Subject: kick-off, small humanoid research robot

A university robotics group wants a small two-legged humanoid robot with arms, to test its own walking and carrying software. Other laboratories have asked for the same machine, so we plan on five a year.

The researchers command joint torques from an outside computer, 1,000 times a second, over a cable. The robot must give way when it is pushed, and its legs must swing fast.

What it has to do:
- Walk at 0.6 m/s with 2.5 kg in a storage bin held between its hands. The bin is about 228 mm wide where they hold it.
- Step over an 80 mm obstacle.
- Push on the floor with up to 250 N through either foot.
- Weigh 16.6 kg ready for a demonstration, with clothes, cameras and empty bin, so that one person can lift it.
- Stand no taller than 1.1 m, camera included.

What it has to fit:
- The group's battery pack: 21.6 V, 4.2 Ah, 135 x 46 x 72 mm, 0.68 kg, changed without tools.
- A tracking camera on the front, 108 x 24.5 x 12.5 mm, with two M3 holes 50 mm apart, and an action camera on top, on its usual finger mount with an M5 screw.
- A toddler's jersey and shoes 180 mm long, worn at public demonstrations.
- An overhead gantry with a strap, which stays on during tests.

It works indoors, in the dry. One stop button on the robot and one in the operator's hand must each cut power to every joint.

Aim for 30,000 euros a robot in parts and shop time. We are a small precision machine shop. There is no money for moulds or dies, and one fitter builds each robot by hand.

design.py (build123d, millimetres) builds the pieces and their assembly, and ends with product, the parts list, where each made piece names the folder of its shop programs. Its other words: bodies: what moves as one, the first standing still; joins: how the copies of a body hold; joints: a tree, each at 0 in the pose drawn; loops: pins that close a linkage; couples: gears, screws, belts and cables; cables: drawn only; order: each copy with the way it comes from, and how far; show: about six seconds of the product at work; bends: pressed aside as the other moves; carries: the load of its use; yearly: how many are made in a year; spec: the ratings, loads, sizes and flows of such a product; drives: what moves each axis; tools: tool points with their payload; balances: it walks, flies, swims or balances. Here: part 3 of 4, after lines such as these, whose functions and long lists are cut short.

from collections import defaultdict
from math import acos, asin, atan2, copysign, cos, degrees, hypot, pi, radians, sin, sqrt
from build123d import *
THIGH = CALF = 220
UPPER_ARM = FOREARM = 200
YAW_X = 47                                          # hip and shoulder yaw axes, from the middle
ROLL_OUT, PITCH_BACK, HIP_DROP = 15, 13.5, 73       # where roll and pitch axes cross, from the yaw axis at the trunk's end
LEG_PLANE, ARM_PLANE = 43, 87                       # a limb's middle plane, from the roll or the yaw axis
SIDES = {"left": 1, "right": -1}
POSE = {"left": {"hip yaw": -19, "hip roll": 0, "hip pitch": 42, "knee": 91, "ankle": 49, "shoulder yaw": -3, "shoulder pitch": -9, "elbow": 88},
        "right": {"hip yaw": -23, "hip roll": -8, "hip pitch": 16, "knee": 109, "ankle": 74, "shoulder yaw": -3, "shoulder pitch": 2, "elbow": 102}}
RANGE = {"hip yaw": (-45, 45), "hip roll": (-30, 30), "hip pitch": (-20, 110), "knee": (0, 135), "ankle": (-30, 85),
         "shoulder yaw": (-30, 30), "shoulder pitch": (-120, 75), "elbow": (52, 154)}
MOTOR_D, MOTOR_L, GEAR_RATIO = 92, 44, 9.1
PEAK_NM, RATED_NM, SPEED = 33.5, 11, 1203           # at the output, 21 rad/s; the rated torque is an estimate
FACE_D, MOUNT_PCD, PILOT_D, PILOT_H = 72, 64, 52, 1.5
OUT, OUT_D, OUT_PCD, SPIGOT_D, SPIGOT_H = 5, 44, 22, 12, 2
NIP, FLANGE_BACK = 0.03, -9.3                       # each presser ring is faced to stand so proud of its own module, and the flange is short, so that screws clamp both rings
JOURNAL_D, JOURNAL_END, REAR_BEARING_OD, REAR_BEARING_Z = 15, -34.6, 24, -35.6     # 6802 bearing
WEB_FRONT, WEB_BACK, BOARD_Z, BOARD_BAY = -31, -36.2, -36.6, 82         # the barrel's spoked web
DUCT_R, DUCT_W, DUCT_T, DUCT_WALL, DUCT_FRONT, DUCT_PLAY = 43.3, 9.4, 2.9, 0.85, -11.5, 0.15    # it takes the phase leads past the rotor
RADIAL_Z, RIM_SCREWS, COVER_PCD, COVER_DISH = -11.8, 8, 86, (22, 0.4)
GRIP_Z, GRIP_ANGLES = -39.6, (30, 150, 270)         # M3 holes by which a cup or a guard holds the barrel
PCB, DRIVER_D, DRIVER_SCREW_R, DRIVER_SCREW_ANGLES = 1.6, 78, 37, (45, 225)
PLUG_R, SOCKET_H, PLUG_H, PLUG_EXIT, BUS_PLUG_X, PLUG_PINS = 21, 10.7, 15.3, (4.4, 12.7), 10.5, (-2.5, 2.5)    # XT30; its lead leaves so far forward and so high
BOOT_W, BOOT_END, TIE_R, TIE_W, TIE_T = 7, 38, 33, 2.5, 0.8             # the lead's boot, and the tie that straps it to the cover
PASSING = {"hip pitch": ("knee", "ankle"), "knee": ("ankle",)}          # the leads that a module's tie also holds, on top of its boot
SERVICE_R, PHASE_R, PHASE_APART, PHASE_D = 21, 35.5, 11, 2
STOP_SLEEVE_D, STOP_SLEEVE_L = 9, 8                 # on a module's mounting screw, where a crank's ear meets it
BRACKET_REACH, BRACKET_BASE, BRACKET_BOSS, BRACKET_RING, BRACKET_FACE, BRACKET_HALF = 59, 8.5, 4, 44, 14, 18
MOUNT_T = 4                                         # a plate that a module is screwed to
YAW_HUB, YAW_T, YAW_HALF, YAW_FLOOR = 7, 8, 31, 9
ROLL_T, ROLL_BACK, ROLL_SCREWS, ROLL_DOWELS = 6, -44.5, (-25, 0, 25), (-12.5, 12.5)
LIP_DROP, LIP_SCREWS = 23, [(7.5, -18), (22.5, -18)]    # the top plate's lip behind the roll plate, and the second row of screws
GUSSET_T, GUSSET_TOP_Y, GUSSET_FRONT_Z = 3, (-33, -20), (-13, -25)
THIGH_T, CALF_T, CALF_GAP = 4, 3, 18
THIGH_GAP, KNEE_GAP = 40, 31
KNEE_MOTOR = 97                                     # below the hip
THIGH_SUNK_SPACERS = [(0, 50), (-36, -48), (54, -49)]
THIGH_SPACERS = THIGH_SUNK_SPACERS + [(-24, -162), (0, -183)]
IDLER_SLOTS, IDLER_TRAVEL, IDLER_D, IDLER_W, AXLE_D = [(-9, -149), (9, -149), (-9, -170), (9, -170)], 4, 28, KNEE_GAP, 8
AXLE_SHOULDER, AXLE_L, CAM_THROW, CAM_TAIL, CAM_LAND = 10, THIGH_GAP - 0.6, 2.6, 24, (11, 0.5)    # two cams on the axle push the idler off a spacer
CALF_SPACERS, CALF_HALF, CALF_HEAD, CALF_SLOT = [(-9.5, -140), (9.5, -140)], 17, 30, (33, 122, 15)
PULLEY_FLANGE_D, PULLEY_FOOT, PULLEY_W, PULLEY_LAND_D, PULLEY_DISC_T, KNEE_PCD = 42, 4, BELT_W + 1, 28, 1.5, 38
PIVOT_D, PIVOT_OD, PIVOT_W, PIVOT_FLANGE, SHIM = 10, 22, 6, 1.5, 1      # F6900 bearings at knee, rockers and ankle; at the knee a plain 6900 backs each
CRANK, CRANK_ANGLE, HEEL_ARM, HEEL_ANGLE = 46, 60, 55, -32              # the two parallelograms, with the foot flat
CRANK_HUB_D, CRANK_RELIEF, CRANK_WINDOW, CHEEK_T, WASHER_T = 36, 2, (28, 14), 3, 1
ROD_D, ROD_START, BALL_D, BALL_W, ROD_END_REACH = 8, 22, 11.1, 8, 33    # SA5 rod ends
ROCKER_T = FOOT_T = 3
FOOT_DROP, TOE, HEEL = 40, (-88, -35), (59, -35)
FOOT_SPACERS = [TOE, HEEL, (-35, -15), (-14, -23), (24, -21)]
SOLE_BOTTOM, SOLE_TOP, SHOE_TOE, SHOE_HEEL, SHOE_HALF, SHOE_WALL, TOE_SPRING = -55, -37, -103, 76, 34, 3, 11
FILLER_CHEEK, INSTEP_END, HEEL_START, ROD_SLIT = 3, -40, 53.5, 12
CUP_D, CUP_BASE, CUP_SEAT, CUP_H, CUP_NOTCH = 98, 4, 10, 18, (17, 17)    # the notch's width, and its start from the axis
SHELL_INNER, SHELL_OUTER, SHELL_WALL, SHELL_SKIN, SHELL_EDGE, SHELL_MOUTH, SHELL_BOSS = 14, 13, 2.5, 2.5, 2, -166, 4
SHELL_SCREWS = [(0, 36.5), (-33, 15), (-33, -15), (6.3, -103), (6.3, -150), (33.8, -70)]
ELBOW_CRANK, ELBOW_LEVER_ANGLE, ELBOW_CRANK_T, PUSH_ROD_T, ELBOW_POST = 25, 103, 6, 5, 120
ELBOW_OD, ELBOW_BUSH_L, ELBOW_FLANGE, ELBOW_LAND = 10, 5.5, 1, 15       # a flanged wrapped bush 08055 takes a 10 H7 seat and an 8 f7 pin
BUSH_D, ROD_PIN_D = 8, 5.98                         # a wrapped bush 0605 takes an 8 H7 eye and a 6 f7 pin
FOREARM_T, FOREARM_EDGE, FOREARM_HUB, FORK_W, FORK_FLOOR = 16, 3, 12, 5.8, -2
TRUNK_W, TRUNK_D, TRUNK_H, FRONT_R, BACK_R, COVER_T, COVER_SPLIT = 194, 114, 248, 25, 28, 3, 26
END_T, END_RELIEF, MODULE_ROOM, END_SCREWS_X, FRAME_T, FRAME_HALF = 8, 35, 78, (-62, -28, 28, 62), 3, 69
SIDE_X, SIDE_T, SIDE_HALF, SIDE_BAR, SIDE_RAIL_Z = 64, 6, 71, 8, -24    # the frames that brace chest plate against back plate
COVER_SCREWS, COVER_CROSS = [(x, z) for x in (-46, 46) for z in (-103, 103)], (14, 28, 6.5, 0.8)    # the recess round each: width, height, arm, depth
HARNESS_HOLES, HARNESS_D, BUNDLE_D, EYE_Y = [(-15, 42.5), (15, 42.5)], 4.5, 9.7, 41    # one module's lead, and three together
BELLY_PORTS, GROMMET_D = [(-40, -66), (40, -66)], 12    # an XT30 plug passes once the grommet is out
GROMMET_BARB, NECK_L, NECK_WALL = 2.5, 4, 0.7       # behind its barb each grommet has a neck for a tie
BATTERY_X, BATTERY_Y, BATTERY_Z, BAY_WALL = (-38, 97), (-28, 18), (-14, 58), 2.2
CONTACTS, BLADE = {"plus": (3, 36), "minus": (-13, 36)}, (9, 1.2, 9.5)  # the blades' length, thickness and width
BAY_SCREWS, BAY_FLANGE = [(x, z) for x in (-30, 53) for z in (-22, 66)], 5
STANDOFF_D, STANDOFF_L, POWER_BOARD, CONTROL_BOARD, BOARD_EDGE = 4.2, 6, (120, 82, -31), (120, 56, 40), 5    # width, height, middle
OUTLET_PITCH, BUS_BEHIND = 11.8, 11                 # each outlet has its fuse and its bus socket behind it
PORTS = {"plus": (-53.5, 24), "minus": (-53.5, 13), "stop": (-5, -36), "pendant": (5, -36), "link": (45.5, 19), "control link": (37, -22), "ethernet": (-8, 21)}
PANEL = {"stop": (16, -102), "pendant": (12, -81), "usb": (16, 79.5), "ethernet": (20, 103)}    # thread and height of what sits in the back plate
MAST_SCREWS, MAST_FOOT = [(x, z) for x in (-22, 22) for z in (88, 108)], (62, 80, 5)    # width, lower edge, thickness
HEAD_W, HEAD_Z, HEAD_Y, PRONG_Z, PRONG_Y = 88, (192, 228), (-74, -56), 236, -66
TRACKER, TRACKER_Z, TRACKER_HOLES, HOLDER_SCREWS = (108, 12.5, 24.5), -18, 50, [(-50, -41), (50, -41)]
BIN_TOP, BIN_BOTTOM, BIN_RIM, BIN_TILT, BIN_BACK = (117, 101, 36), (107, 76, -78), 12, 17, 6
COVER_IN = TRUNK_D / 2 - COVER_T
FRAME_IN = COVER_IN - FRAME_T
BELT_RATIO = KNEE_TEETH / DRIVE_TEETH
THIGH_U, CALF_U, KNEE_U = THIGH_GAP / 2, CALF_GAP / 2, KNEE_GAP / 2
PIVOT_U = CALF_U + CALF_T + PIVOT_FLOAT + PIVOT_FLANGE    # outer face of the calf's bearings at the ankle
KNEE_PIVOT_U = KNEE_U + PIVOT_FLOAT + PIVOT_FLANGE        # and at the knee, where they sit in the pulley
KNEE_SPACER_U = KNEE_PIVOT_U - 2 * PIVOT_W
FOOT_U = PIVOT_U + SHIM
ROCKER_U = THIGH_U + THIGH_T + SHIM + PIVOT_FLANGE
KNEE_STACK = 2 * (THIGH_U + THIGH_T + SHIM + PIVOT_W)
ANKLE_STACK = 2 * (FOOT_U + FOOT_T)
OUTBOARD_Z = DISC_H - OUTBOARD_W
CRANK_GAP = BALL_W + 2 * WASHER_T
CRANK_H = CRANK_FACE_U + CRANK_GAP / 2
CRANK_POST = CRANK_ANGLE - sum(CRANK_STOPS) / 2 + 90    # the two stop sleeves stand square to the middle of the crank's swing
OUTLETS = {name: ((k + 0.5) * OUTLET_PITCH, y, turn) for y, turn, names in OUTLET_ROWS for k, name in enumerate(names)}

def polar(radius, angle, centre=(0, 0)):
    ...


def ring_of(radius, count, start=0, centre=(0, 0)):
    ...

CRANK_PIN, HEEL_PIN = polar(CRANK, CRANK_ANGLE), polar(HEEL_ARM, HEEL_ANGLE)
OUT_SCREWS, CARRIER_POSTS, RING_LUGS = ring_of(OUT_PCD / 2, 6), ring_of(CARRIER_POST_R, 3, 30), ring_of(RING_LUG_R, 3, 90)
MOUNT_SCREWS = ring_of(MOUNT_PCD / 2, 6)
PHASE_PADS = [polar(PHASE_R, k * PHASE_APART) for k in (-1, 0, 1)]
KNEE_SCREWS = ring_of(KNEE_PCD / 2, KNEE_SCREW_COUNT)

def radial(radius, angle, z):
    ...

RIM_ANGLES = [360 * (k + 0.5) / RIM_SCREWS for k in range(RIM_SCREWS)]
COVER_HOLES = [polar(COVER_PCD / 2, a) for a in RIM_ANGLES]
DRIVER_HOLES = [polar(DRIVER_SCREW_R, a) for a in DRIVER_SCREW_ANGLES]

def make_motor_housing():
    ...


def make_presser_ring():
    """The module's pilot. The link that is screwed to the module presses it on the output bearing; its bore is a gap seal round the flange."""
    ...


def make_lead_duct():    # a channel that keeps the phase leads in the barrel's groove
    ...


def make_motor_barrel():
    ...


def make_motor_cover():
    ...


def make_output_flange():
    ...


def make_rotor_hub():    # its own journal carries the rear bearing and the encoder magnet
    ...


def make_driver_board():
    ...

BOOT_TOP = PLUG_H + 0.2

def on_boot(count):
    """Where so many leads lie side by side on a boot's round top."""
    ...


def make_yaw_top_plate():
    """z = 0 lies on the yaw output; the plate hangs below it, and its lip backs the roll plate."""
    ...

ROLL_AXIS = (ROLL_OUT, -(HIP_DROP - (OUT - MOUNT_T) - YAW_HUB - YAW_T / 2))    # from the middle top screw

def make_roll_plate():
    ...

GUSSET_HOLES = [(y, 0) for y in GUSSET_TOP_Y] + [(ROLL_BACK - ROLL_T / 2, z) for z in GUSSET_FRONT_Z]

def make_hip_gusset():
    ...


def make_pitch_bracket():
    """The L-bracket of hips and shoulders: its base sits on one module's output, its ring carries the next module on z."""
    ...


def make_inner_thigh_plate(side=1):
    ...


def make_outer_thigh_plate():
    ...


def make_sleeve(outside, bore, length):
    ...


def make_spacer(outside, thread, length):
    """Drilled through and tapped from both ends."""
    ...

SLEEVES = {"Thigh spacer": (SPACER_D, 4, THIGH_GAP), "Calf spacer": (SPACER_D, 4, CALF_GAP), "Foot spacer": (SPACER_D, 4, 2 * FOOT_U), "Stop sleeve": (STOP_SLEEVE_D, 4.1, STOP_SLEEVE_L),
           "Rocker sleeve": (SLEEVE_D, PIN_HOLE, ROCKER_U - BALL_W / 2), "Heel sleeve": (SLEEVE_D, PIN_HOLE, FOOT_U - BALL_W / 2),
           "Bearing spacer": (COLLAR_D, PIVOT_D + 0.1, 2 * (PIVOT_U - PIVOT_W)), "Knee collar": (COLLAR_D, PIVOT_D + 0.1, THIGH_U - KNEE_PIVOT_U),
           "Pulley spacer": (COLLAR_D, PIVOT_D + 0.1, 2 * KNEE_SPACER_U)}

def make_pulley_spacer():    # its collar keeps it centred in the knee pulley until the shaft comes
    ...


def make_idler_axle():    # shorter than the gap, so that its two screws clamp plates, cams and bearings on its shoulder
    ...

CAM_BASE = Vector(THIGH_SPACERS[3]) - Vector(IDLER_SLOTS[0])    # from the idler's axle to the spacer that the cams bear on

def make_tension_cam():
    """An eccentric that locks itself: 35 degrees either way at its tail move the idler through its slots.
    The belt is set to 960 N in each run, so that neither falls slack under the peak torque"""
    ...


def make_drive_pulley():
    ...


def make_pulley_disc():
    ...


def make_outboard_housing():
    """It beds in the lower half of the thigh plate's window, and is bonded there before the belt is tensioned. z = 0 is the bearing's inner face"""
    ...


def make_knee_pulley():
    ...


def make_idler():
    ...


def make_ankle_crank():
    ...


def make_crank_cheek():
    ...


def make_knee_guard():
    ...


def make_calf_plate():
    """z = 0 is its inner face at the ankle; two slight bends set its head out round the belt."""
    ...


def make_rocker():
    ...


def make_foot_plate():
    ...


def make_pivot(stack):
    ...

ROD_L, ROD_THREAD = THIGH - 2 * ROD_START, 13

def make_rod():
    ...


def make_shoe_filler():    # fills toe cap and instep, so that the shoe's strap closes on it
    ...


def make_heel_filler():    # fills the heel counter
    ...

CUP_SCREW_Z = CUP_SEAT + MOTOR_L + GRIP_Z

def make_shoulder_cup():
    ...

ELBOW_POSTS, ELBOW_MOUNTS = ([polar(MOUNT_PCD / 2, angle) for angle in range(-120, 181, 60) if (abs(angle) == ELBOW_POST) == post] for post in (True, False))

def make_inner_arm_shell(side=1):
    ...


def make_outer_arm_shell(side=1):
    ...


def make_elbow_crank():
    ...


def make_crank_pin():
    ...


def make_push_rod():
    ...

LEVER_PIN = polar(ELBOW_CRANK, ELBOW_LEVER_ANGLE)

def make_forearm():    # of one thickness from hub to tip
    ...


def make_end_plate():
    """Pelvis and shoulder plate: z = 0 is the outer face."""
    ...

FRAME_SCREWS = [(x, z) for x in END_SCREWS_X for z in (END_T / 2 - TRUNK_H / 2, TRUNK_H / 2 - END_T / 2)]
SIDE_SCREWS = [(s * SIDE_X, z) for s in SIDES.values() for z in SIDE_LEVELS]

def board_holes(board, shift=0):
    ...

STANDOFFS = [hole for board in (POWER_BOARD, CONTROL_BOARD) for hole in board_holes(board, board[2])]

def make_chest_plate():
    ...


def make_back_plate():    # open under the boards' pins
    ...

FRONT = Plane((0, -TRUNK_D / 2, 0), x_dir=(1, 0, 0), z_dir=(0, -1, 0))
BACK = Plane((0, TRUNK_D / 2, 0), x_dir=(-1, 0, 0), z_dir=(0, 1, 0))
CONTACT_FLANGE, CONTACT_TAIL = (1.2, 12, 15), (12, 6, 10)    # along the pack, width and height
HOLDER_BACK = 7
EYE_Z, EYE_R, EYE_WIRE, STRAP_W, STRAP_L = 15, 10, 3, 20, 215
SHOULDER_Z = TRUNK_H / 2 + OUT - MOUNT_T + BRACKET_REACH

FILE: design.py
# ---- Where every copy stands, what it moves with, and when it goes in
PLACED, BODIES, JOINS, JOINTS, LOOPS, COUPLES, DRIVES = defaultdict(list), defaultdict(list, trunk=[]), [], [], [], [], []
FRAMES, MOTORS, BENDS = {}, {}, []
UP, DOWN = (0, 0, 1), (0, 0, -1)
FLIP = Rot(0, 180, 0)


def point(frame, *at):
    return [round(v, 4) for v in (frame * Pos(*at)).position]


def way(frame, direction):
    return [round(v, 6) for v in (frame * Pos(*direction)).position - frame.position]


def put(piece, place, body):
    PLACED[piece].append(place)
    BODIES[body].append(f"{piece}-{len(PLACED[piece])}")
    return BODIES[body][-1]

class Stage(list):
    """Steps of assembly: the whole robot's, or those of a unit that is built aside."""

    def step(self, copies, frame, direction=UP, travel=30, **more):
        self.append({"put": copies, "from": way(frame, direction), "travel": travel, **more})

    def fit(self, piece, place, body, direction=UP, travel=30, **more):
        self.step([copy := put(piece, place, body)], place, direction, travel, **more)
        return copy

    def several(self, piece, frame, points, body, travel=30):
        copies = [put(piece, frame * Pos(*at), body) for at in points]
        self.step(copies, frame, UP, travel)
        return copies

    def pair(self, name, place, outer_body, inner_body, direction=UP, travel=30):
        """The two rings of a bearing."""
        rings = [put(f"{name} outer", place, outer_body), put(f"{name} inner", place, inner_body)]
        self.step(rings, place, direction, travel)
        return rings

    def unit(self, name, steps, frame, direction=UP, travel=60, path=None):
        self.append({"group": name, "steps": steps})
        if path:
            self.append({"put": ["@" + name], "path": [way(frame, move) for move in path]})
        else:
            self.step(["@" + name], frame, direction, travel)


def join(how, first, *others):
    JOINS.extend([first, other, how] for other in others)


def hinge(name, on, moves, frame, axis=UP, **more):
    JOINTS.append({"name": name, "type": "hinge", "on": on, "moves": moves, "at": point(frame, 0, 0, 0), "axis": way(frame, axis), **more})


def main_axis(side, name, on, moves, frame, axis, **more):
    hinge(f"{side} {name}", on, moves, frame, axis, range=[limit - POSE[side][name] for limit in RANGE[name]], **more)


def across(frame, x, direction, y=0, z=0, turn=0):
    """A frame on a limb whose z points across the robot, toward direction * x, and whose y points up the limb."""
    return frame * Plane((x, y, z), x_dir=(0, direction, 0), z_dir=(direction, 0, 0)).location * Rot(0, 0, direction * turn)


def module(name, case, output, fixed, moving, joint, axis, gearing=1, **more):
    """One joint module, built aside. case and output: the frames of its two sides. It turns the joint named; axis: the way that joint counts, in the case's frame."""
    rotor, steps, spin = f"{name} rotor", Stage(), Stage()
    housing = steps.fit("Motor housing", case, fixed)
    ring = steps.fit("Ring gear", case, fixed)
    outer, inner = put("Crossed roller outer", case, fixed), put("Crossed roller inner", case, moving)
    steps.step([outer, inner], case)
    presser = steps.fit("Presser ring", case, fixed)
    flange = steps.fit("Output flange", output, moving)
    nose = steps.pair("Nose bearing", case * Pos(0, 0, FLANGE_BACK), moving, rotor, DOWN)
    carrier = steps.fit("Planet carrier", output, moving, DOWN, 40)
    steps.several("Sunk screw M3x20", output * Pos(0, 0, OUT - 0.2), CARRIER_POSTS, moving)
    stator = steps.fit("Stator", case, fixed, DOWN)
    duct = steps.fit("Lead duct", case, fixed, DOWN)
    hub = spin.fit("Rotor hub", case, rotor)
    sun = spin.fit("Sun shaft", case, rotor)    # a fork on the press keeps its flats in line with the jaws
    magnets = spin.fit("Rotor ring", case, rotor)
    tail = spin.pair("Rotor bearing", case * Pos(0, 0, REAR_BEARING_Z), fixed, rotor, DOWN)
    magnet = spin.fit("Encoder magnet", case * Pos(0, 0, JOURNAL_END), rotor, DOWN)    # magnetised across its diameter
    steps.unit(f"{name} rotor unit", spin, case, DOWN, 40)
    barrel = steps.fit("Motor barrel", case, fixed, DOWN, 40)
    for angle in RIM_ANGLES:
        steps.fit("Sunk screw M2x6", case * radial(MOTOR_D / 2, angle, RADIAL_Z).location, fixed, travel=10)
    pcb = case * Pos(0, 0, BOARD_Z) * FLIP
    board = steps.fit("Driver board", pcb, fixed)
    plugs = steps.several("Power plug", pcb, [(0, PLUG_R, PCB)], fixed) + steps.several("Bus plug", pcb, [(x, PLUG_R, PCB) for x in (-BUS_PLUG_X, BUS_PLUG_X)], fixed)
    steps.several("Pan screw M2x5", pcb, [(-x, y, PCB) for x, y in DRIVER_HOLES], fixed)
    cover = steps.fit("Motor cover", case, fixed, DOWN)
    steps.several("Pan screw M2x5", case * Pos(0, 0, -MOTOR_L) * FLIP, COVER_HOLES, fixed)
    if fixed != "trunk":    # a lead that flexes is strapped to the cover, which also keeps its plug in
        boot = steps.fit("Plug boot", pcb * Pos(0, PLUG_R, PCB), fixed)
        join("glue", plugs[0], boot)
        tie = ("Cable tie", "Pair tie", "Bundle tie")[len(PASSING.get(name.partition(" ")[2], ()))]
        join("tie", steps.fit(tie, pcb * Pos(0, TIE_R, PCB), fixed, in_place="tied"), boot, cover)
    join("press", housing, outer, presser)
    join("press", flange, inner, carrier, nose[0])
    join("press", sun, hub, nose[1])
    join("press", hub, tail[1])
    join("press", barrel, tail[0])
    join("glue", housing, ring, stator, duct)
    join("glue", hub, magnets, magnet)
    join("solder", board, *plugs)
    hinge(rotor, fixed, rotor, case * Pos(0, 0, REAR_BEARING_Z + 2.5), axis)
    COUPLES.append({"follows": rotor, "drive": joint, "ratio": GEAR_RATIO, "between": [sun, carrier], "unit": True})
    DRIVES.append({"joint": name, "by": [stator, magnets], "rated": round(RATED_NM * gearing, 1), "peak": round(PEAK_NM * gearing, 1), "speed": round(SPEED / gearing), "brake": False, **more})
    MOTORS[name] = (fixed, case)
    return steps


def bracket_frames(bracket):
    """The frame of the output that an L-bracket sits on, and that of the module in its ring."""
    return bracket * Plane((0, -BRACKET_REACH - OUT, 0), x_dir=(1, 0, 0), z_dir=(0, 1, 0)).location, bracket * Pos(0, 0, BRACKET_FACE)


_left = POSE["left"]
TRUNK = Pos(0, 0, TRUNK_H / 2 + HIP_DROP + THIGH * cos(radians(_left["hip pitch"])) + CALF * cos(radians(_left["hip pitch"] - _left["knee"])) - SOLE_BOTTOM)
for side, s in SIDES.items():
    q, f = POSE[side], FRAMES.setdefault(side, {})
    f["yaw"] = TRUNK * Pos(s * YAW_X, 0, -TRUNK_H / 2) * Rot(0, 0, q["hip yaw"])
    f["hip"] = f["yaw"] * Pos(s * ROLL_OUT, PITCH_BACK, -HIP_DROP) * Rot(0, q["hip roll"], 0)
    f["thigh"] = f["hip"] * Pos(s * LEG_PLANE, 0, 0) * Rot(q["hip pitch"], 0, 0)
    f["calf"] = f["thigh"] * Pos(0, 0, -THIGH) * Rot(-q["knee"], 0, 0)
    f["foot"] = f["calf"] * Pos(0, 0, -CALF) * Rot(q["ankle"], 0, 0)
    f["rocker"] = f["calf"] * Rot(q["ankle"], 0, 0)
    f["crank"] = f["thigh"] * Rot(q["ankle"] - q["knee"], 0, 0)
    f["upper rod"] = f["crank"] * Pos(0, *CRANK_PIN) * Rot(q["knee"] - q["ankle"], 0, 0)
    f["lower rod"] = f["rocker"] * Pos(0, *HEEL_PIN) * Rot(-q["ankle"], 0, 0)
    f["shoulder"] = TRUNK * Pos(s * YAW_X, 0, SHOULDER_Z) * Rot(0, 0, q["shoulder yaw"])
    f["upper arm"] = f["shoulder"] * Pos(s * ARM_PLANE, 0, 0) * Rot(q["shoulder pitch"], 0, 0)
    f["forearm"] = f["upper arm"] * Pos(0, 0, -UPPER_ARM) * Rot(-q["elbow"], 0, 0)
    f["elbow crank"] = f["upper arm"] * Rot(-q["elbow"], 0, 0)
    f["push rod"] = f["elbow crank"] * Pos(0, *LEVER_PIN) * Rot(q["elbow"], 0, 0)
    f["hip bracket"] = f["hip"] * Plane((0, 0, 0), x_dir=(0, 0, -s), z_dir=(s, 0, 0)).location
    f["shoulder bracket"] = across(f["shoulder"], 0, s)
X = (1, 0, 0)
CHEST = TRUNK * Plane.XZ.offset(FRAME_IN).location
SPINE = TRUNK * Plane.XZ.offset(-COVER_IN).location
POWER_PCB, CONTROL_PCB = (SPINE * Pos(0, board[2], STANDOFF_L) for board in (POWER_BOARD, CONTROL_BOARD))


def outlet(name, s):
    x, y, turn = OUTLETS[name]
    return POWER_PCB * Pos(s * x, y, PCB) * Rot(0, 0, turn)


def build_trunk(order):
    pelvis, top = TRUNK * Pos(0, 0, -TRUNK_H / 2), TRUNK * Pos(0, 0, TRUNK_H / 2) * FLIP
    ends = {"hip": (pelvis, order), "shoulder": (top, Stage())}
    for end, (plate, steps) in ends.items():
        steps.fit("End plate", plate, "trunk")
        for grommet, (x, y) in zip(steps.several("Long grommet", plate * FLIP, HARNESS_HOLES, "trunk"), HARNESS_HOLES):
            join("tie", steps.fit("Long grommet tie", plate * FLIP * Pos(x, y) * Rot(0, 0, 90 - copysign(60, x)), "trunk", DOWN, in_place="tied"), grommet)
        for side, s in SIDES.items():
            f, name = FRAMES[side], f"{side} {end} yaw"
            case = plate * Pos(s * YAW_X * (1 if end == "hip" else -1), 0, MOUNT_T) * Rot(180, 0, 0)
            output = f["yaw"] * Pos(0, 0, MOUNT_T) * FLIP if end == "hip" else bracket_frames(f["shoulder bracket"])[0]
            moving = f"{side} yaw bracket" if end == "hip" else f"{side} shoulder"
            main_axis(side, f"{end} yaw", "trunk", moving, case * Pos(0, 0, -4), DOWN if end == "hip" else UP)
            steps.unit(f"{name} module", module(name, case, output, "trunk", moving, name, DOWN if end == "hip" else UP), case, DOWN)
            steps.several("Button screw M4x10", case * Pos(0, 0, MOUNT_T), MOUNT_SCREWS, "trunk")
    eye = ends["shoulder"][1].fit("Eye bolt", TRUNK * Pos(0, EYE_Y, TRUNK_H / 2), "trunk")
    back = Stage()
    plate = back.fit("Back plate", SPINE, "trunk")
    join("press", plate, *back.several("Standoff", SPINE, STANDOFFS, "trunk"))    # self-clinching
    for piece, pcb, board in (("Power board", POWER_PCB, POWER_BOARD), ("Control board", CONTROL_PCB, CONTROL_BOARD)):
        copy = back.fit(piece, pcb, "trunk")
        back.several("Button screw M3x6", pcb * Pos(0, 0, PCB), board_holes(board), "trunk")
        if board is POWER_BOARD:
            plugs = [put(plug, outlet(name, s) * Pos(0, -behind), "trunk") for name in OUTLETS for s in SIDES.values() for plug, behind in (("Power plug", 0), ("Bus plug", BUS_BEHIND))]
            back.step(plugs, pcb)
            join("solder", copy, *plugs)
    for piece, nut, (_, z) in zip(("Stop button", "Pendant socket", "USB jack", "Ethernet jack"), ("Stop button nut", "Pendant socket nut", "USB jack nut", "Ethernet jack nut"), PANEL.values()):
        back.fit(piece, SPINE * Pos(0, z, 0) * FLIP, "trunk", travel=40)
        back.fit(nut, SPINE * Pos(0, z, FRAME_T), "trunk")
    order.unit("back", back, SPINE, DOWN)
    order.several("Sunk screw M3x10", SPINE * FLIP, [(x, z) for x, z in FRAME_SCREWS if z < 0], "trunk")
    order.unit("shoulder end", ends["shoulder"][1], TRUNK, (0, -1, 0), 130)
    order.several("Sunk screw M3x10", SPINE * FLIP, [(x, z) for x, z in FRAME_SCREWS if z > 0], "trunk")
    chest = Stage()
    chest.fit("Chest plate", CHEST, "trunk")
    bay = chest.fit("Battery bay", TRUNK, "trunk", (0, 1, 0))
    chest.several("Button screw M3x8", CHEST * Pos(0, 0, -BAY_FLANGE) * FLIP, [(-x, z) for x, z in BAY_SCREWS], "trunk", 80)
    join("glue", bay, *(chest.fit("Battery contact", TRUNK * Pos(BATTERY_X[0], *at), "trunk", X, 140) for at in CONTACTS.values()))
    for s in SIDES.values():
        chest.fit("Side frame", across(TRUNK, s * (SIDE_X - SIDE_T / 2), s), "trunk")
    chest.several("Sunk screw M3x10", CHEST * Pos(0, 0, FRAME_T), SIDE_SCREWS, "trunk")
    order.unit("chest", chest, CHEST, UP, 110)
    order.several("Sunk screw M3x10", CHEST * Pos(0, 0, FRAME_T), FRAME_SCREWS, "trunk")
    order.several("Sunk screw M3x10", SPINE * FLIP, SIDE_SCREWS, "trunk")
    return bay, eye


def build_rod(name, steps, frame, top_body, bottom_body):
    """A rod hangs along -z of its frame, with a rod end and a jam nut at each end."""
    steps.fit("Rod", frame * Pos(0, 0, -ROD_START - ROD_L), name)
    balls = []
    for end, body in ((frame, top_body), (frame * Pos(0, 0, -THIGH) * Rot(180, 0, 0), bottom_body)):
        eye, tip = across(end, 0, 1), Stage()
        balls.append(tip.pair("Rod end", eye, name, body)[1])
        tip.fit("Jam nut M5", end * Pos(0, 0, -ROD_START) * Rot(0, 0, 90), name, DOWN, 20)
        steps.unit(f"{name} end {len(balls)}", tip, end, UP, 20)
    return balls


def build_leg(order, side):
    s, f = SIDES[side], FRAMES[side]
    yaw, hip, thigh, calf, foot, crank, rocker, pulley, idler, upper, lower = (f"{side} {n}" for n in ("yaw bracket", "hip", "thigh", "calf", "foot", "crank", "rocker", "drive pulley", "idler", "upper rod", "lower rod"))

    def flat(frame, u0, thickness):
        """The place of a flat piece whose inner face lies at u0."""
        return across(frame, min(s * u0, s * (u0 + thickness)), 1)

    def screws(steps, piece, frame, u, points, body, travel=30):
        """Screws whose heads bear at u and face away from the middle plane."""
        d = s * copysign(1, u)
        return steps.several(piece, across(frame, s * u, d), [(d * y, z) for y, z in points], body, travel)

    def sleeves(steps, piece, frame, u0, points, body):
        copies = [put(piece, flat(frame, u0, SLEEVES[piece][2]) * Pos(y, z), body) for y, z in points]
        steps.step(copies, frame, (s, 0, 0), 70)
        return copies

    out, inward = (0, 0, s), (0, 0, -s)
    # Yaw bracket with the roll module
    steps, top = Stage(), f["yaw"] * Pos(0, 0, MOUNT_T - OUT)
    middle = top * Pos(0, 0, -YAW_HUB - YAW_T / 2)
    front = middle * Plane((0, ROLL_BACK - ROLL_T, 0), x_dir=(1, 0, 0), z_dir=(0, -1, 0)).location
    join("press", steps.fit("Yaw top plate", top, yaw), *steps.several("Dowel 4x14", front * Pos(0, 0, -14), [(x, 0) for x in ROLL_DOWELS], yaw))
    steps.fit("Roll plate", front * (Pos(0, 0, -ROLL_T) if s > 0 else FLIP), yaw, (0, 0, s))
    steps.several("Button screw M4x14", front, [(x, 0) for x in ROLL_SCREWS] + [(s * x, z) for x, z in LIP_SCREWS], yaw)
    steps.fit("Hip gusset", flat(middle, -YAW_HALF - GUSSET_T, GUSSET_T), yaw, inward)
    screws(steps, "Button screw M3x8", middle, -YAW_HALF - GUSSET_T, GUSSET_HOLES, yaw)
    roll_output, pitch_case = bracket_frames(f["hip bracket"])
    roll_case = front * Pos(s * ROLL_AXIS[0], ROLL_AXIS[1], 0) * FLIP
    steps.unit(f"{side} hip roll module", module(f"{side} hip roll", roll_case, roll_output, yaw, hip, f"{side} hip roll", UP), roll_case, DOWN)
    steps.several("Button screw M4x12", roll_case * Pos(0, 0, ROLL_T), MOUNT_SCREWS, yaw, 20)
    order.unit(f"{side} yaw unit", steps, top, DOWN, 120)
    order.several("Cap screw M4x16", top * Pos(0, 0, -YAW_FLOOR) * FLIP, OUT_SCREWS, yaw)
    main_axis(side, "hip roll", yaw, hip, roll_case * Pos(0, 0, -4), UP)
    # Hip bracket with the pitch module
    order.fit("Hip bracket", f["hip bracket"], hip, (0, 1, 0), 90)
    order.several("Button screw M4x16", roll_output * Pos(0, 0, OUT + BRACKET_BASE), OUT_SCREWS, hip, 20)
    pitch_output = across(f["thigh"], -s * (THIGH_U + THIGH_T + OUT), s)
    order.unit(f"{side} hip pitch module", module(f"{side} hip pitch", pitch_case, pitch_output, hip, thigh, f"{side} hip pitch", out), f["hip"], path=[(-s * 9, 0, 0), (0, 130, 0)])
    order.several("Sunk screw M4x10", pitch_case * Pos(0, 0, MOUNT_T), MOUNT_SCREWS, hip)
    main_axis(side, "hip pitch", hip, thigh, pitch_case * Pos(0, 0, -4), out)
    # Inner thigh plate with the knee module
    steps, face = Stage(), THIGH_U + THIGH_T
    steps.fit(f"{side.title()} inner thigh plate", flat(f["thigh"], -face, THIGH_T), thigh)
    knee_case = across(f["thigh"], -s * face, s, 0, -KNEE_MOTOR, 90)
    knee_output = across(f["thigh"], -s * face, s, 0, -KNEE_MOTOR)
    steps.unit(f"{side} knee module", module(f"{side} knee", knee_case, knee_output, thigh, pulley, pulley, out, BELT_RATIO), knee_case, DOWN)
    steps.several("Button screw M4x10", knee_case * Pos(0, 0, THIGH_T), MOUNT_SCREWS, thigh)
    steps.fit("Knee guard", knee_case, thigh, DOWN)
    for angle in GRIP_ANGLES:
        steps.fit("Button screw M3x8", knee_case * radial(MOTOR_D / 2 + 2.5, angle, GRIP_Z).location, thigh, travel=12)
    sleeves(steps, "Thigh spacer", f["thigh"], -THIGH_U, THIGH_SPACERS, thigh)
    screws(steps, "Sunk screw M4x10", f["thigh"], -face, THIGH_SUNK_SPACERS, thigh)
    screws(steps, "Button screw M4x10", f["thigh"], -face, THIGH_SPACERS[len(THIGH_SUNK_SPACERS):], thigh)
    small = steps.fit("Drive pulley", knee_output * Pos(0, 0, OUT), pulley)
    order.unit(f"{side} inner thigh", steps, f["thigh"], path=[(s * 6, 0, 0), (0, 0, -200)])
    order.several("Button screw M4x12", pitch_output * Pos(0, 0, OUT + THIGH_T), OUT_SCREWS, thigh)
    hinge(pulley, thigh, pulley, knee_case * Pos(0, 0, -4), out)
    # From here the knee is stacked outward on its own shaft and rod pins, and the ankle on its pin: no shim or sleeve lies loose
    def rocker_plate(u):
        steps = Stage()
        plate = steps.fit("Rocker", flat(f["rocker"], u * (ROCKER_U + ROCKER_T / 2) - ROCKER_T / 2, ROCKER_T), rocker)
        join("press", plate, steps.pair("Pivot bearing", across(f["rocker"], s * u * (face + SHIM), -s * u), rocker, thigh)[0])
        return steps

    steps, pins, knee = rocker_plate(-1), [CRANK_PIN, HEEL_PIN], [(0, -THIGH)]
    screws(steps, "Knee shaft", f["rocker"], -KNEE_STACK / 2, [(0, 0)], thigh, 80)
    screws(steps, "Cap screw M5x70", f["rocker"], -ROCKER_U - ROCKER_T, pins, rocker, 75)
    steps.fit("Shim", flat(f["rocker"], -face - SHIM, SHIM), thigh, out, 80)
    sleeves(steps, "Rocker sleeve", f["rocker"], -ROCKER_U, pins, rocker)
    order.unit(f"{rocker} inner", steps, f["rocker"], (-s, 0, 0), 75)
    sleeves(order, "Knee collar", f["thigh"], -THIGH_U, knee, thigh)
    # Calf, built round its pulley and the belt
    steps, ankle = Stage(), (0, -CALF)
    plates = [steps.fit("Calf plate", across(f["calf"], -s * CALF_U, -s), calf)]
    sleeves(steps, "Calf spacer", f["calf"], -CALF_U, CALF_SPACERS, calf)
    large = steps.fit("Knee pulley", flat(f["calf"], -KNEE_U, KNEE_GAP), calf, out)
    belt = steps.fit("Belt", across(f["thigh"], 0, 1), thigh, out, 40)
    plates.append(steps.fit("Calf plate", across(f["calf"], s * CALF_U, s), calf))
    for u, plate in zip((-1, 1), plates):
        join("glue", large, steps.pair("Knee bearing", across(f["calf"], s * u * KNEE_SPACER_U, s * u), calf, thigh)[0])
        for at, outer, housing, body, between in (((0, 0), KNEE_PIVOT_U, large, thigh, "Pulley spacer"), (ankle, PIVOT_U, plate, foot, "Bearing spacer")):
            join("glue", housing, steps.pair("Pivot bearing", across(f["calf"], s * u * outer, s * u, *at), calf, body)[0])
            if u < 0:
                sleeves(steps, between, f["calf"], -SLEEVES[between][2] / 2, [at], body)
        screws(steps, "Sunk screw M3x10", f["calf"], u * (KNEE_U + CALF_T), KNEE_SCREWS, calf)
        screws(steps, "Button screw M4x10", f["calf"], u * (CALF_U + CALF_T), CALF_SPACERS, calf)
    # Foot, with the calf and the lower rod
    shoe, rod, cheek = Stage(), Stage(), FOOT_U + FOOT_T
    shoe.fit("Foot plate", flat(f["foot"], -cheek, FOOT_T), foot)
    sleeves(shoe, "Foot spacer", f["foot"], -FOOT_U, FOOT_SPACERS, foot)
    screws(shoe, "Button screw M4x10", f["foot"], -cheek, FOOT_SPACERS[2:], foot)
    screws(shoe, "Ankle pin", f["foot"], -cheek, [(0, 0)], foot, 60)
    screws(shoe, "Washer M5", f["foot"], -cheek, [HEEL_PIN], foot)
    screws(shoe, "Cap screw M5x45", f["foot"], -cheek - WASHER_T, [HEEL_PIN], foot, 55)
    sleeves(shoe, "Heel sleeve", f["foot"], -FOOT_U, [HEEL_PIN], foot)
    shoe.fit("Shim", flat(f["foot"], -FOOT_U, SHIM), foot, out, 50)
    shoe.unit(f"{side} calf unit", steps, f["foot"], (s, 0, 0))
    shoe.fit("Shim", flat(f["foot"], PIVOT_U, SHIM), foot, out)
    build_rod(lower, rod, f["lower rod"], rocker, foot)
    shoe.unit(f"{lower} unit", rod, f["foot"], (s, 0, 0))
    sleeves(shoe, "Heel sleeve", f["foot"], BALL_W / 2, [HEEL_PIN], foot)
    shoe.fit("Foot plate", flat(f["foot"], FOOT_U, FOOT_T), foot, out)
    screws(shoe, "Button screw M4x10", f["foot"], cheek, FOOT_SPACERS[2:], foot)
    screws(shoe, "Lock nut M8", f["foot"], cheek, [(0, 0)], foot)
    screws(shoe, "Washer M5", f["foot"], cheek, [HEEL_PIN], foot)
    screws(shoe, "Lock nut M5", f["foot"], cheek + WASHER_T, [HEEL_PIN], foot)
    shoe.fit("Shoe filler", f["foot"], foot, (0, -1, 0), 60)
    shoe.fit("Heel filler", f["foot"], foot, (0, 0.94, -0.34), 30)
    for u in (-1, 1):
        screws(shoe, "Button screw M4x16", f["foot"], u * (cheek + FILLER_CHEEK), [TOE, HEEL], foot)
    order.unit(f"{side} lower leg", shoe, f["thigh"], (s, 0, 0), 70)
    sleeves(order, "Knee collar", f["thigh"], KNEE_PIVOT_U, knee, thigh)
    # Knee and ankle reach the ends of their ranges only together; either alone brings the crank to a stop sleeve first
    main_axis(side, "knee", thigh, calf, f["calf"], (-1, 0, 0), after={f"{side} ankle": 10 - POSE[side]["ankle"]})
    main_axis(side, "ankle", calf, foot, f["foot"], X, after={f"{side} knee": 87 - POSE[side]["knee"]})
    COUPLES.append({"follows": pulley, "drive": f"{side} knee", "between": [small, large], "belt": belt})
    # Idler and its cams
    steps, axle = Stage(), across(f["thigh"], 0, 1, *IDLER_SLOTS[0])
    roller = steps.fit("Idler", axle * Pos(0, 0, -IDLER_W / 2), idler)
    rings = [steps.pair("Idler bearing", axle * Pos(0, 0, IDLER_W / 2 - 6), idler, thigh)]
    spindle = steps.fit("Idler axle", axle * Pos(0, 0, -AXLE_L / 2), thigh, DOWN, 40)
    rings.append(steps.pair("Idler bearing", axle * FLIP * Pos(0, 0, IDLER_W / 2 - 6), idler, thigh))
    join("press", roller, *(pair[0] for pair in rings))
    join("press", spindle, *(pair[1] for pair in rings))
    for turn in (Pos(), Rot(180, 0, 0)):
        steps.fit("Tension cam", axle * Rot(0, 0, degrees(atan2(CAM_BASE.Y, CAM_BASE.X)) + 90) * turn * Pos(0, 0, -THIGH_U), thigh, DOWN, 10)
    order.unit(f"{side} idler unit", steps, f["thigh"], (s, 0, 0))
    screws(order, "Button screw M4x12", f["thigh"], -face, IDLER_SLOTS[:1], thigh, 15)
    hinge(idler, thigh, idler, axle)
    COUPLES.append({"follows": idler, "drive": pulley, "between": [roller, small], "belt": belt, "crossed": True})
    # Outer thigh plate with the ankle module, its crank and the upper rod
    steps, rod = Stage(), Stage()
    outer_plate = steps.fit("Outer thigh plate", flat(f["thigh"], THIGH_U, THIGH_T), thigh)
    ankle_case = across(f["thigh"], s * face, -s, turn=CRANK_POST - 120)
    ankle_output = across(f["crank"], s * face, -s, turn=CRANK_ANGLE - 90)
    steps.unit(f"{side} ankle module", module(f"{side} ankle", ankle_case, ankle_output, thigh, crank, crank, inward, **{"with": f"{side} knee"}), ankle_case, DOWN)
    mounts, inside = [(-s * y, z) for y, z in ring_of(MOUNT_PCD / 2, 6, CRANK_POST)], across(f["thigh"], s * THIGH_U, -s)
    steps.several("Button screw M4x10", inside, mounts[1:3] + mounts[4:], thigh)
    steps.several("Stop sleeve", inside, mounts[::3], thigh)
    steps.several("Button screw M4x20", inside * Pos(0, 0, STOP_SLEEVE_L), mounts[::3], thigh)
    arm = ankle_output * Pos(0, 0, OUT)
    steps.fit("Ankle crank", arm, crank)
    steps.fit("Washer M5", arm * Pos(0, CRANK, CRANK_H - CRANK_GAP), crank)
    build_rod(upper, rod, f["upper rod"], crank, rocker)
    steps.unit(f"{upper} unit", rod, arm)
    steps.fit("Washer M5", arm * Pos(0, CRANK, CRANK_H - WASHER_T), crank)
    steps.fit("Crank cheek", arm * Pos(0, 0, CRANK_H), crank)
    steps.several("Cap screw M4x35", arm * Pos(0, 0, CRANK_H + CHEEK_T), OUT_SCREWS[::2], crank, 40)
    steps.fit("Cap screw M5x20", arm * Pos(0, CRANK, CRANK_H + CHEEK_T), crank)
    order.unit(f"{side} outer thigh", steps, f["thigh"], (s, 0, 0), 55)
    # The pulley's disc goes in through the window with its bearing, and lines the plate up before that is screwed down
    steps, disc = Stage(), knee_output * Pos(0, 0, OUT + PULLEY_FOOT + PULLEY_W)
    outboard = steps.fit("Outboard housing", disc * Pos(0, 0, OUTBOARD_Z), thigh)
    rings = steps.pair("Outboard bearing", disc * Pos(0, 0, OUTBOARD_Z), thigh, pulley)
    join("press", outboard, rings[0])
    join("press", steps.fit("Pulley disc", disc, pulley, DOWN), rings[1])
    join("glue", outer_plate, outboard)
    order.unit(f"{side} disc unit", steps, disc)
    order.several("Cap screw M4x45", disc * Pos(0, 0, PULLEY_DISC_T), OUT_SCREWS[::2], pulley, 50)
    screws(order, "Button screw M4x10", f["thigh"], face, THIGH_SPACERS, thigh, 60)
    screws(order, "Button screw M4x12", f["thigh"], face, IDLER_SLOTS[:1], thigh)
    hinge(crank, thigh, crank, ankle_case * Pos(0, 0, -4), inward)
    # Outer rocker
    screws(order, "Shim", f["rocker"], face, [(0, 0)], thigh)
    sleeves(order, "Rocker sleeve", f["rocker"], BALL_W / 2, pins, rocker)
    order.unit(f"{rocker} outer", rocker_plate(1), f["rocker"], (s, 0, 0), 25)
    screws(order, "Lock nut M8", f["rocker"], KNEE_STACK / 2, [(0, 0)], thigh)
    screws(order, "Lock nut M5", f["rocker"], ROCKER_U + ROCKER_T, pins, rocker, 15)
    hinge(rocker, thigh, rocker, f["rocker"], X)
    hinge(upper, crank, upper, f["upper rod"], X)
    hinge(lower, rocker, lower, f["lower rod"], X)
    LOOPS.append({"between": [upper, rocker], "at": point(f["rocker"], 0, *CRANK_PIN), "axis": way(f["rocker"], X)})
    LOOPS.append({"between": [lower, foot], "at": point(f["foot"], 0, *HEEL_PIN), "axis": way(f["foot"], X)})


def build_arm(order, side):
    s, f = SIDES[side], FRAMES[side]
    shoulder, upper, forearm, crank, rod = (f"{side} {n}" for n in ("shoulder", "upper arm", "forearm", "elbow crank", "push rod"))
    out = (0, 0, s)
    yaw_output, pitch_case = bracket_frames(f["shoulder bracket"])
    pitch_case = pitch_case * Rot(0, 0, -s * 120)
    order.fit("Shoulder bracket", f["shoulder bracket"], shoulder, (0, 1, 0))
    order.several("Button screw M4x16", yaw_output * Pos(0, 0, OUT + BRACKET_BASE), OUT_SCREWS, shoulder, 20)
    pitch_output = across(f["upper arm"], s * (BRACKET_FACE - ARM_PLANE), s, turn=-60)
    order.unit(f"{side} shoulder pitch module", module(f"{side} shoulder pitch", pitch_case, pitch_output, shoulder, upper, f"{side} shoulder pitch", out), f["shoulder"], path=[(-s * 9, 0, 0), (0, 0, 110)])
    order.several("Sunk screw M4x10", pitch_case * Pos(0, 0, MOUNT_T), MOUNT_SCREWS, shoulder)
    cup = pitch_output * Pos(0, 0, OUT)
    order.fit("Shoulder cup", cup, upper)
    order.several("Button screw M4x10", cup * Pos(0, 0, CUP_BASE), OUT_SCREWS, upper)
    main_axis(side, "shoulder pitch", shoulder, upper, pitch_case * Pos(0, 0, -4), out)
    steps, lower = Stage(), Stage()
    shell = across(f["upper arm"], -s * SHELL_INNER, s)
    inner = steps.fit(f"{side.title()} inner arm shell", shell, upper)
    elbow_case, elbow_output = shell * Rot(0, 0, -s * 60), across(f["elbow crank"], -s * SHELL_INNER, s, turn=ELBOW_LEVER_ANGLE - 90)
    steps.unit(f"{side} elbow module", module(f"{side} elbow", elbow_case, elbow_output, upper, crank, crank, out), elbow_case, DOWN)
    floor = shell * Pos(0, 0, MOUNT_T)
    steps.several("Sunk screw M4x10", floor, [(s * y, z) for y, z in ELBOW_MOUNTS], upper)
    steps.several("Stop sleeve", floor, [(s * y, z) for y, z in ELBOW_POSTS], upper)
    steps.several("Button screw M4x20", floor, [(s * y, z, STOP_SLEEVE_L) for y, z in ELBOW_POSTS], upper)
    lever = steps.fit("Elbow crank", elbow_output * Pos(0, 0, OUT), crank)
    steps.several("Sunk screw M4x12", elbow_output * Pos(0, 0, OUT + ELBOW_CRANK_T), OUT_SCREWS[::2], crank)
    pin = steps.fit("Elbow pin", shell * Pos(0, -UPPER_ARM, 0), upper)    # pressed home on the press's table, flush with the shell
    beam, link, bar = across(f["forearm"], 0, 1), across(f["push rod"], -PUSH_ROD_T / 2, 1), Stage()
    arm = lower.fit("Forearm", beam, forearm)
    bushes = [lower.fit("Elbow bush", beam * turn * Pos(0, 0, FOREARM_T / 2 + ELBOW_FLANGE), forearm) for turn in (Pos(), FLIP)]
    hand = lower.fit("Hand", beam, forearm, (*polar(1, -82), 0))
    join("press", bar.fit("Push rod", link, rod), *bar.several("Rod bush", link, [(0, 0), (0, -UPPER_ARM)], rod))
    lower.unit(f"{rod} unit", bar, link, X, 30)
    join("press", arm, lower.fit("Lever pin", beam * Pos(*LEVER_PIN, -FOREARM_T / 2), forearm), *bushes)
    join("glue", arm, hand)
    join("press", pin, inner)
    steps.unit(f"{forearm} unit", lower, shell)
    join("press", lever, steps.fit("Crank pin", across(f["push rod"], s * (PUSH_ROD_T / 2 + 0.2), s), crank))
    steps.fit(f"{side.title()} outer arm shell", across(f["upper arm"], s * SHELL_OUTER, -s), upper, DOWN)
    steps.several("Sunk screw M2.5x20", across(f["upper arm"], s * SHELL_OUTER, s), [(s * y, z) for y, z in SHELL_SCREWS], upper)
    order.unit(f"{side} arm unit", steps, shell)
    for angle in GRIP_ANGLES:
        order.fit("Button screw M3x8", cup * radial(CUP_D / 2, angle, CUP_SCREW_Z).location, upper, travel=12)
    main_axis(side, "elbow", upper, forearm, f["forearm"], (-1, 0, 0))
    hinge(crank, upper, crank, elbow_case * Pos(0, 0, -4), out)
    hinge(rod, crank, rod, f["push rod"], X)
    LOOPS.append({"between": [rod, forearm], "at": point(f["forearm"], 0, *LEVER_PIN), "axis": way(f["forearm"], X)})
    return hand

def build_covers(order, bay):
    front, steps = TRUNK * FRONT.location, Stage()
    order.fit("Back cover", TRUNK, "trunk", (0, 1, 0), 60)
    order.several("Button screw M3x8", TRUNK * BACK.location, COVER_SCREWS, "trunk")
    steps.fit("Front cover", TRUNK, "trunk")
    for grommet, at in zip(steps.several("Grommet", front, BELLY_PORTS, "trunk"), BELLY_PORTS):
        join("tie", steps.fit("Grommet tie", front * Pos(*at), "trunk", DOWN, in_place="tied"), grommet)
    order.unit("front cover", steps, front, UP, 90)
    order.several("Button screw M3x6", front * Pos(0, 0, -COVER_CROSS[3]), COVER_SCREWS, "trunk")
    holder, steps = front * Pos(0, TRACKER_Z), Stage()
    steps.fit("Tracker holder", holder, "trunk")
    steps.fit("Tracking camera", holder * Pos(0, 0, HOLDER_BACK), "trunk")
    steps.several("Button screw M3x8", holder * Pos(0, 0, 2.5) * FLIP, [(x, 0) for x in (-TRACKER_HOLES / 2, TRACKER_HOLES / 2)], "trunk")
    order.unit("tracker", steps, holder)
    order.several("Button screw M3x10", front * Pos(0, 0, 3), HOLDER_SCREWS, "trunk")
    mast = order.fit("Mast", TRUNK, "trunk", (0, -1, 0))
    order.several("Button screw M3x8", CHEST * Pos(0, 0, FRAME_T + MAST_FOOT[2]), MAST_SCREWS, "trunk")
    head = TRUNK * Pos(0, PRONG_Y, PRONG_Z)
    order.fit("Action camera", head, "trunk")
    order.fit("Thumb screw", across(head, 7.5, 1), "trunk")
    order.fit("Nut M5", across(head, -7.5, -1), "trunk")
    join("snap", bay, order.fit("Battery", TRUNK, "trunk", X, 140))
    return mast


def dress(order, eye):
    # The strap goes on up to a gantry; jersey and sleeves are one garment; each shoe is pulled on whole and strapped
    join("tie", eye, order.fit("Strap", TRUNK * Pos(0, EYE_Y, TRUNK_H / 2 + EYE_Z) * Rot(5, 0, 0) * Pos(0, 0, EYE_R), "trunk", in_place="tied"))
    order.fit("Jersey", TRUNK, "trunk", in_place="opened")
    for side, s in SIDES.items():
        f = FRAMES[side]
        order.fit(f"{side.title()} sleeve", f["upper arm"] * Pos(-s * ARM_PLANE, 0, 0), f"{side} upper arm", in_place="opened")
        sole = order.fit("Shoe sole", f["foot"], f"{side} foot", DOWN)
        upper = order.fit("Shoe upper", f["foot"], f"{side} foot", in_place="tied")
        join("glue", sole, upper)
        BENDS.extend([upper, copy] for copy in BODIES[f"{side} calf"] if copy.startswith("Calf plate"))
    yaw = POSE["left"]["shoulder yaw"]
    tub = Pos(*point(FRAMES["left"]["forearm"], -ARM_PLANE - YAW_X * cos(radians(yaw)), 0, -FOREARM)) * Rot(0, 0, yaw) * Rot(BIN_TILT, 0, 0) * Pos(0, BIN_BACK, 0)
    copy = order.fit("Bin", tub, "bin", UP, 130)
    JOINTS.append({"name": "bin", "type": "slide", "on": "left forearm", "moves": "bin", "at": point(tub, 0, 0, 0), "axis": way(tub, UP), "range": [0, 130], "loose": True})


ORDER = Stage()
_bay, _eye = build_trunk(ORDER)
for side in SIDES:
    build_leg(ORDER, side)
build_covers(ORDER, _bay)
HANDS = [build_arm(ORDER, side) for side in SIDES]
dress(ORDER, _eye)


# ---- Harness
CABLES = []
BUS_TOP = 8.5                                       # where the pair leaves a bus plug, above the board
IN_BUNDLE = dict(zip(("hip pitch", "knee", "ankle", "shoulder pitch", "elbow"), ring_of(2.6, 3, 180) + ring_of(2.5, 2, 270)))    # each lead's place in its grommet


def via(body, frame, *points):
    return [[body, point(frame, *at)] for at in points]


def lead(d, start, *runs, finish="black rubber"):
    CABLES.append({"d": d, "finish": finish, "through": [start] + [at for run in runs[:-1] for at in run] + [runs[-1]]})


def terminal(body, frame, at, direction):
    return [body, point(frame, *at), way(frame, direction)]


def plug_frame(name):
    body, case = MOTORS[name]
    return body, case * Pos(0, 0, BOARD_Z) * FLIP * Pos(0, PLUG_R, PCB)


def at_plug(body, frame, leaving):
    return terminal(body, frame, (0, *PLUG_EXIT), (0, 1 if leaving else -1, 0))


def port(pcb, name, leaving, high=6):
    return terminal("trunk", pcb, (*PORTS[name], PCB + high), UP if leaving else DOWN)


def wire_module(name):
    body, case = MOTORS[name]
    channel = DUCT_R - DUCT_T / 2 + DUCT_WALL + PHASE_D / 2 + 0.05
    for k, colour in ((-1, "red"), (0, "yellow"), (1, "blue")):    # 1.5 mm2, laid in the duct before rotor and barrel go on
        y, (pad_x, pad_y) = 1.15 * k * PHASE_D, PHASE_PADS[k + 1]
        run = [(35, 2 * y, -14.4), (37, 1.4 * y, -11.2), (40.3, y, -9.8), (42.8, y, -10.2), *((channel, y, z) for z in (-12.5, -15, -20, -28, -34, -37.5)), (42.6, 1.1 * y, -40.2), (39.5, 1.7 * y, -40.5), (pad_x + 0.8, 0.95 * pad_y, -39.9)]
        CABLES.append({"d": PHASE_D, "finish": f"{colour} plastic", "through": via(body, case, *run, (pad_x, pad_y, BOARD_Z - PCB))})
    body, plug = plug_frame(name)
    for x in (-1, 1):    # the bus pair leaves the sleeve for its two plugs
        CABLES.append({"d": 1.2, "finish": "white plastic", "through": via(body, plug, (x * BUS_PLUG_X, 0, BUS_TOP), (x * 10.2, 1.8, 10.5), (x * 8.5, 5, 10.9), (x * 6, 6.6, 11.2), (x * BOOT_W / 2, 6.6, PLUG_EXIT[1]))})


def wire_side(side):
    """Every module has a lead of its own from the power board. Across each joint it hangs in a service loop, with a tie at either end."""
    s, f = SIDES[side], FRAMES[side]

    def run(body, frame, *points):
        return via(body, frame, *[(s * x, y, z) for x, y, z in points])

    def feed(name, *runs):
        body, plug = plug_frame(f"{side} {name}")
        boot = via(body, plug, *[(0, r - PLUG_R, PLUG_EXIT[1]) for r in (BOOT_END + 2, TIE_R)]) if body != "trunk" else []
        lead(HARNESS_D, at_plug("trunk", outlet(name, s), True), *runs, boot, at_plug(body, plug, False))

    def through_plate(name, way_z):
        (hole_x, hole_y), (dx, dy) = HARNESS_HOLES[1], IN_BUNDLE[name]
        return run("trunk", TRUNK, *[(hole_x + dx, hole_y + dy, way_z * (TRUNK_H / 2 + z)) for z in (-38, -24, -END_T - GROMMET_BARB - NECK_L, 3)])

    def through_tie(name, passed):
        """Over another module's boot and plug, toward that module's axis."""
        body, plug = plug_frame(f"{side} {passed}")
        x, z = on_boot(len(PASSING[passed]))[PASSING[passed].index(name)]
        return via(body, plug, *[(s * x, r - PLUG_R, z) for r in (BOOT_END + 2, TIE_R)], (s * x, 0, BOOT_TOP + HARNESS_D / 2))

    for name in OUTLETS:
        CABLES.append({"d": 1.2, "finish": "white plastic", "through": via("trunk", outlet(name, s), (0, -BUS_BEHIND, BUS_TOP), (0, -10, 13), (0, -6, 16), (0, 0, 16.4), (0, PLUG_EXIT[0], PLUG_H))})
    belly_x, belly_z = BELLY_PORTS[1]
    yaw, hip, thigh, shoulder = (f"{side} {n}" for n in ("yaw bracket", "hip", "thigh", "shoulder"))
    feed("hip yaw", run("trunk", TRUNK, (40, 29, -66), (33, 15, -69), (22, -6, -69), (17, -24, -69), (22, -39, -70), (35, -44, -70), (45, -36.5, -69.5)))
    # Service loop for hip yaw, 250 long, from the belly's grommet to the boot
    feed("hip roll", run("trunk", TRUNK, (53, 29, -65), (54, 14, -66), (51, -8, -60), (44, -28, -60), (belly_x, -47, belly_z), (belly_x, -62, belly_z), (40, -75, -66), (49, -101, -63), (78, -105, -56), (97, -72, -62)),
         run(yaw, f["yaw"], (45, -70, -4), (35, -85, -12), (25, -94, -16)))
    # Service loops for hip yaw and roll, 220 to 235 long, behind the hip, from the pelvis plate's grommet to the pitch module's tie
    feed("hip pitch", run("trunk", TRUNK, (7.5, 36.5, -68)), through_plate("hip pitch", -1), run("trunk", TRUNK, (17, 43, -137), (24, 51, -148)),
         run(yaw, f["yaw"], (-37, 126, -66), (-36, 124, -80), (-28, 107, -93)), run(hip, f["hip"], (-36, 53, -3)))
    # Knee and ankle leads go on over the pitch axis, in service loops for hip pitch, about 220 long, to the knee module's tie
    feed("knee", run("trunk", TRUNK, (17, 35.5, -68)), through_plate("knee", -1), run("trunk", TRUNK, (23, 40, -139), (31, 48, -149)),
         run(yaw, f["yaw"], (-30, 127, -62), (-31, 124, -76), (-29, 107, -87)), run(hip, f["hip"], (-41, 53, -1)), through_tie("knee", "hip pitch"), run(hip, f["hip"], (-42, 0, 2.5)),
         run(thigh, f["thigh"], (-85, -41, -5), (-84, -61, -20), (-81, -84, -47), (-77, -80, -83), (-75, -53, -96)))
    feed("ankle", run("trunk", TRUNK, (26.5, 37, -66), (21, 42, -75)), through_plate("ankle", -1), run("trunk", TRUNK, (23, 49, -139), (31, 59, -145)),
         run(yaw, f["yaw"], (-26, 131, -67), (-31, 130, -80), (-32, 115, -96)), run(hip, f["hip"], (-41, 52, -7)), through_tie("ankle", "hip pitch"), run(hip, f["hip"], (-42, 0, -2.5)),
         run(thigh, f["thigh"], (-78, -35, -8), (-82, -44, -31), (-85, -28, -48), (-85, -7, -55), (-85, 5, -78), (-82, -6, -94)), through_tie("ankle", "knee")[::-1],
         run(thigh, f["thigh"], (-76, -57, -101), (-54, -69, -102), (-14, -63, -98), (22, -55, -97), (35, -32, -93), (32, -4, -80), (32, 28, -54), (33, 50, -22), (36, 56, 10), (42, 58, 40), (56, 49, 60), (71, 33, 51)))
    feed("shoulder yaw", run("trunk", TRUNK, (29.5, 33, 30), (30, 29, 52), (28, 21, 66), (23, 2, 68), (17, -20, 68), (21, -38, 69), (35, -43.5, 70), (45, -36.5, 69.5)))
    # Service loop for shoulder yaw, 170 long, under the jersey, from the shoulder plate's grommet to the boot
    feed("shoulder pitch", run("trunk", TRUNK, (7.5, 33.5, 32), (12, 34.5, 62)), through_plate("shoulder pitch", 1), run("trunk", TRUNK, (29, 38, 143), (45, 38, 149)),
         run(shoulder, f["shoulder"], (15, 52, -9), (-2, 66, 5), (-29, 64, -9), (-35, 52, -20)))
    # Service loop for shoulder yaw and pitch, 340 long: beside that one, then over the pitch axis and back along the barrel into the cup
    feed("elbow", run("trunk", TRUNK, (17.7, 33.5, 32), (17, 37.5, 62)), through_plate("elbow", 1), run("trunk", TRUNK, (25, 49, 142), (37, 53, 151)),
         run(shoulder, f["shoulder"], (9, 66, 0), (2, 66, 12), (-32, 47, 12), (-37, 28, 2), (-35, 0, 0)),
         run(f"{side} upper arm", f["upper arm"] * Pos(-s * ARM_PLANE, 0, 0), (-35, -16, 22), (-36, -7, 44), (-29, 12, 52), (-13, 30, 42), (1, 45, 38), (15, 46, 30)))


for name in MOTORS:
    wire_module(name)
for side in SIDES:
    wire_side(side)
for name, colour, bends in (("plus", "red", [(-63, 3, 32), (-70, 4, 18), (-66, 8, 2), (-57, 19, -6)]), ("minus", "black", [(-66, -13, 32), (-77, -13, 16), (-72, -7, -3), (-58, 10, -14)])):
    x, z = PORTS[name][0], POWER_BOARD[2] + PORTS[name][1]
    lead(5, terminal("trunk", TRUNK, (BATTERY_X[0] - CONTACT_TAIL[0], *CONTACTS[name]), (-1, 0, 0)), via("trunk", TRUNK, *bends, (x, 33, z)), port(POWER_PCB, name, False, 0), finish=f"{colour} rubber")


def panel(name, deep):
    return terminal("trunk", TRUNK, (0, COVER_IN - deep, PANEL[name][1]), (0, -1, 0))


lead(2.4, panel("stop", 27), via("trunk", TRUNK, (0, 18, -96), (-0.5, 16, -80), (-2, 22, -70), (-4.5, 31, -67)), port(POWER_PCB, "stop", False))
lead(2.4, panel("pendant", 14), via("trunk", TRUNK, (0, 30, -80), (1, 24, -74), (3.5, 27, -67.5)), port(POWER_PCB, "pendant", False))
lead(3, panel("ethernet", 22), via("trunk", TRUNK, (0, 21, 100), (0, 13, 89), (0, 13, 74), (-3, 19, 65), (-7, 29, 61.5)), port(CONTROL_PCB, "ethernet", False), finish="blue plastic")
lead(2, port(POWER_PCB, "link", True), via("trunk", TRUNK, (44.5, 31, -8), (41.5, 27, 3), (38, 31, 14)), port(CONTROL_PCB, "control link", False), finish="grey plastic")
lead(3, terminal("trunk", TRUNK, (TRACKER[0] / 2, -70, TRACKER_Z), X), via("trunk", TRUNK, (68, -68, TRACKER_Z), (73, -56, TRACKER_Z), (73, -44, -21), (73, -20, -24), (73, 14, -23), (74, 28, -8), (70, 27, 20),
                                                                           (56, 25, 44), (36, 23.5, 58), (16, 23, 63.5), (4, 21, 70), (0.5, 25, 78)), terminal("trunk", TRUNK, (0, COVER_IN - 20, PANEL["usb"][1]), (0, 1, 0)))


def copies(piece, shape):
    return [place * shape for place in PLACED[piece]]


if __name__ == "__main__":
    assembly = Compound(children=[
        *copies("Motor housing", make_motor_housing()),  # Motor housing
        *copies("Motor barrel", make_motor_barrel()),  # Motor barrel
        *copies("Motor cover", make_motor_cover()),  # Motor cover
        *copies("Presser ring", make_presser_ring()),  # Presser ring
        *copies("Lead duct", make_lead_duct()),  # Lead duct
        *copies("Output flange", make_output_flange()),  # Output flange
        *copies("Rotor hub", make_rotor_hub()),  # Rotor hub
        *copies("Driver board", make_driver_board()),  # Driver board
        *copies("Yaw top plate", make_yaw_top_plate()),  # Yaw top plate
        *copies("Roll plate", make_roll_plate()),  # Roll plate
        *copies("Hip gusset", make_hip_gusset()),  # Hip gusset
        *copies("Hip bracket", make_pitch_bracket()),  # Hip bracket
        *copies("Shoulder bracket", make_pitch_bracket()),  # Shoulder bracket
        *copies("Left inner thigh plate", make_inner_thigh_plate(1)),  # Left inner thigh plate
        *copies("Right inner thigh plate", make_inner_thigh_plate(-1)),  # Right inner thigh plate
        *copies("Outer thigh plate", make_outer_thigh_plate()),  # Outer thigh plate
        *copies("Thigh spacer", make_spacer(*SLEEVES["Thigh spacer"])),  # Thigh spacer
        *copies("Calf spacer", make_spacer(*SLEEVES["Calf spacer"])),  # Calf spacer
        *copies("Foot spacer", make_spacer(*SLEEVES["Foot spacer"])),  # Foot spacer
        *copies("Idler axle", make_idler_axle()),  # Idler axle
        *copies("Tension cam", make_tension_cam()),  # Tension cam
        *copies("Stop sleeve", make_sleeve(*SLEEVES["Stop sleeve"])),  # Stop sleeve
        *copies("Rocker sleeve", make_sleeve(*SLEEVES["Rocker sleeve"])),  # Rocker sleeve
        *copies("Heel sleeve", make_sleeve(*SLEEVES["Heel sleeve"])),  # Heel sleeve
        *copies("Bearing spacer", make_sleeve(*SLEEVES["Bearing spacer"])),  # Bearing spacer
        *copies("Pulley spacer", make_pulley_spacer()),  # Pulley spacer
        *copies("Knee collar", make_sleeve(*SLEEVES["Knee collar"])),  # Knee collar
        *copies("Drive pulley", make_drive_pulley()),  # Drive pulley
        *copies("Pulley disc", make_pulley_disc()),  # Pulley disc
        *copies("Outboard housing", make_outboard_housing()),  # Outboard housing
        *copies("Knee pulley", make_knee_pulley()),  # Knee pulley
        *copies("Idler", make_idler()),  # Idler
        *copies("Ankle crank", make_ankle_crank()),  # Ankle crank
        *copies("Crank cheek", make_crank_cheek()),  # Crank cheek
        *copies("Knee guard", make_knee_guard()),  # Knee guard
        *copies("Calf plate", make_calf_plate()),  # Calf plate
        *copies("Rocker", make_rocker()),  # Rocker
        *copies("Foot plate", make_foot_plate()),  # Foot plate
        *copies("Knee shaft", make_pivot(KNEE_STACK)),  # Knee shaft
        *copies("Ankle pin", make_pivot(ANKLE_STACK)),  # Ankle pin
        *copies("Rod", make_rod()),  # Rod
        *copies("Shoe filler", make_shoe_filler()),  # Shoe filler
        *copies("Heel filler", make_heel_filler()),  # Heel filler
        *copies("Shoulder cup", make_shoulder_cup()),  # Shoulder cup
        *copies("Left inner arm shell", make_inner_arm_shell(1)),  # Left inner arm shell
        *copies("Right inner arm shell", make_inner_arm_shell(-1)),  # Right inner arm shell
        *copies("Left outer arm shell", make_outer_arm_shell(1)),  # Left outer arm shell
        *copies("Right outer arm shell", make_outer_arm_shell(-1)),  # Right outer arm shell
        *copies("Elbow crank", make_elbow_crank()),  # Elbow crank
        *copies("Crank pin", make_crank_pin()),  # Crank pin
        *copies("Lever pin", make_sleeve(ROD_PIN_D, 0, FOREARM_T)),  # Lever pin
        *copies("Push rod", make_push_rod()),  # Push rod
        *copies("Forearm", make_forearm()),  # Forearm
        *copies("End plate", make_end_plate()),  # End plate
        *copies("Chest plate", make_chest_plate()),  # Chest plate
        *copies("Back plate", make_back_plate()),  # Back plate
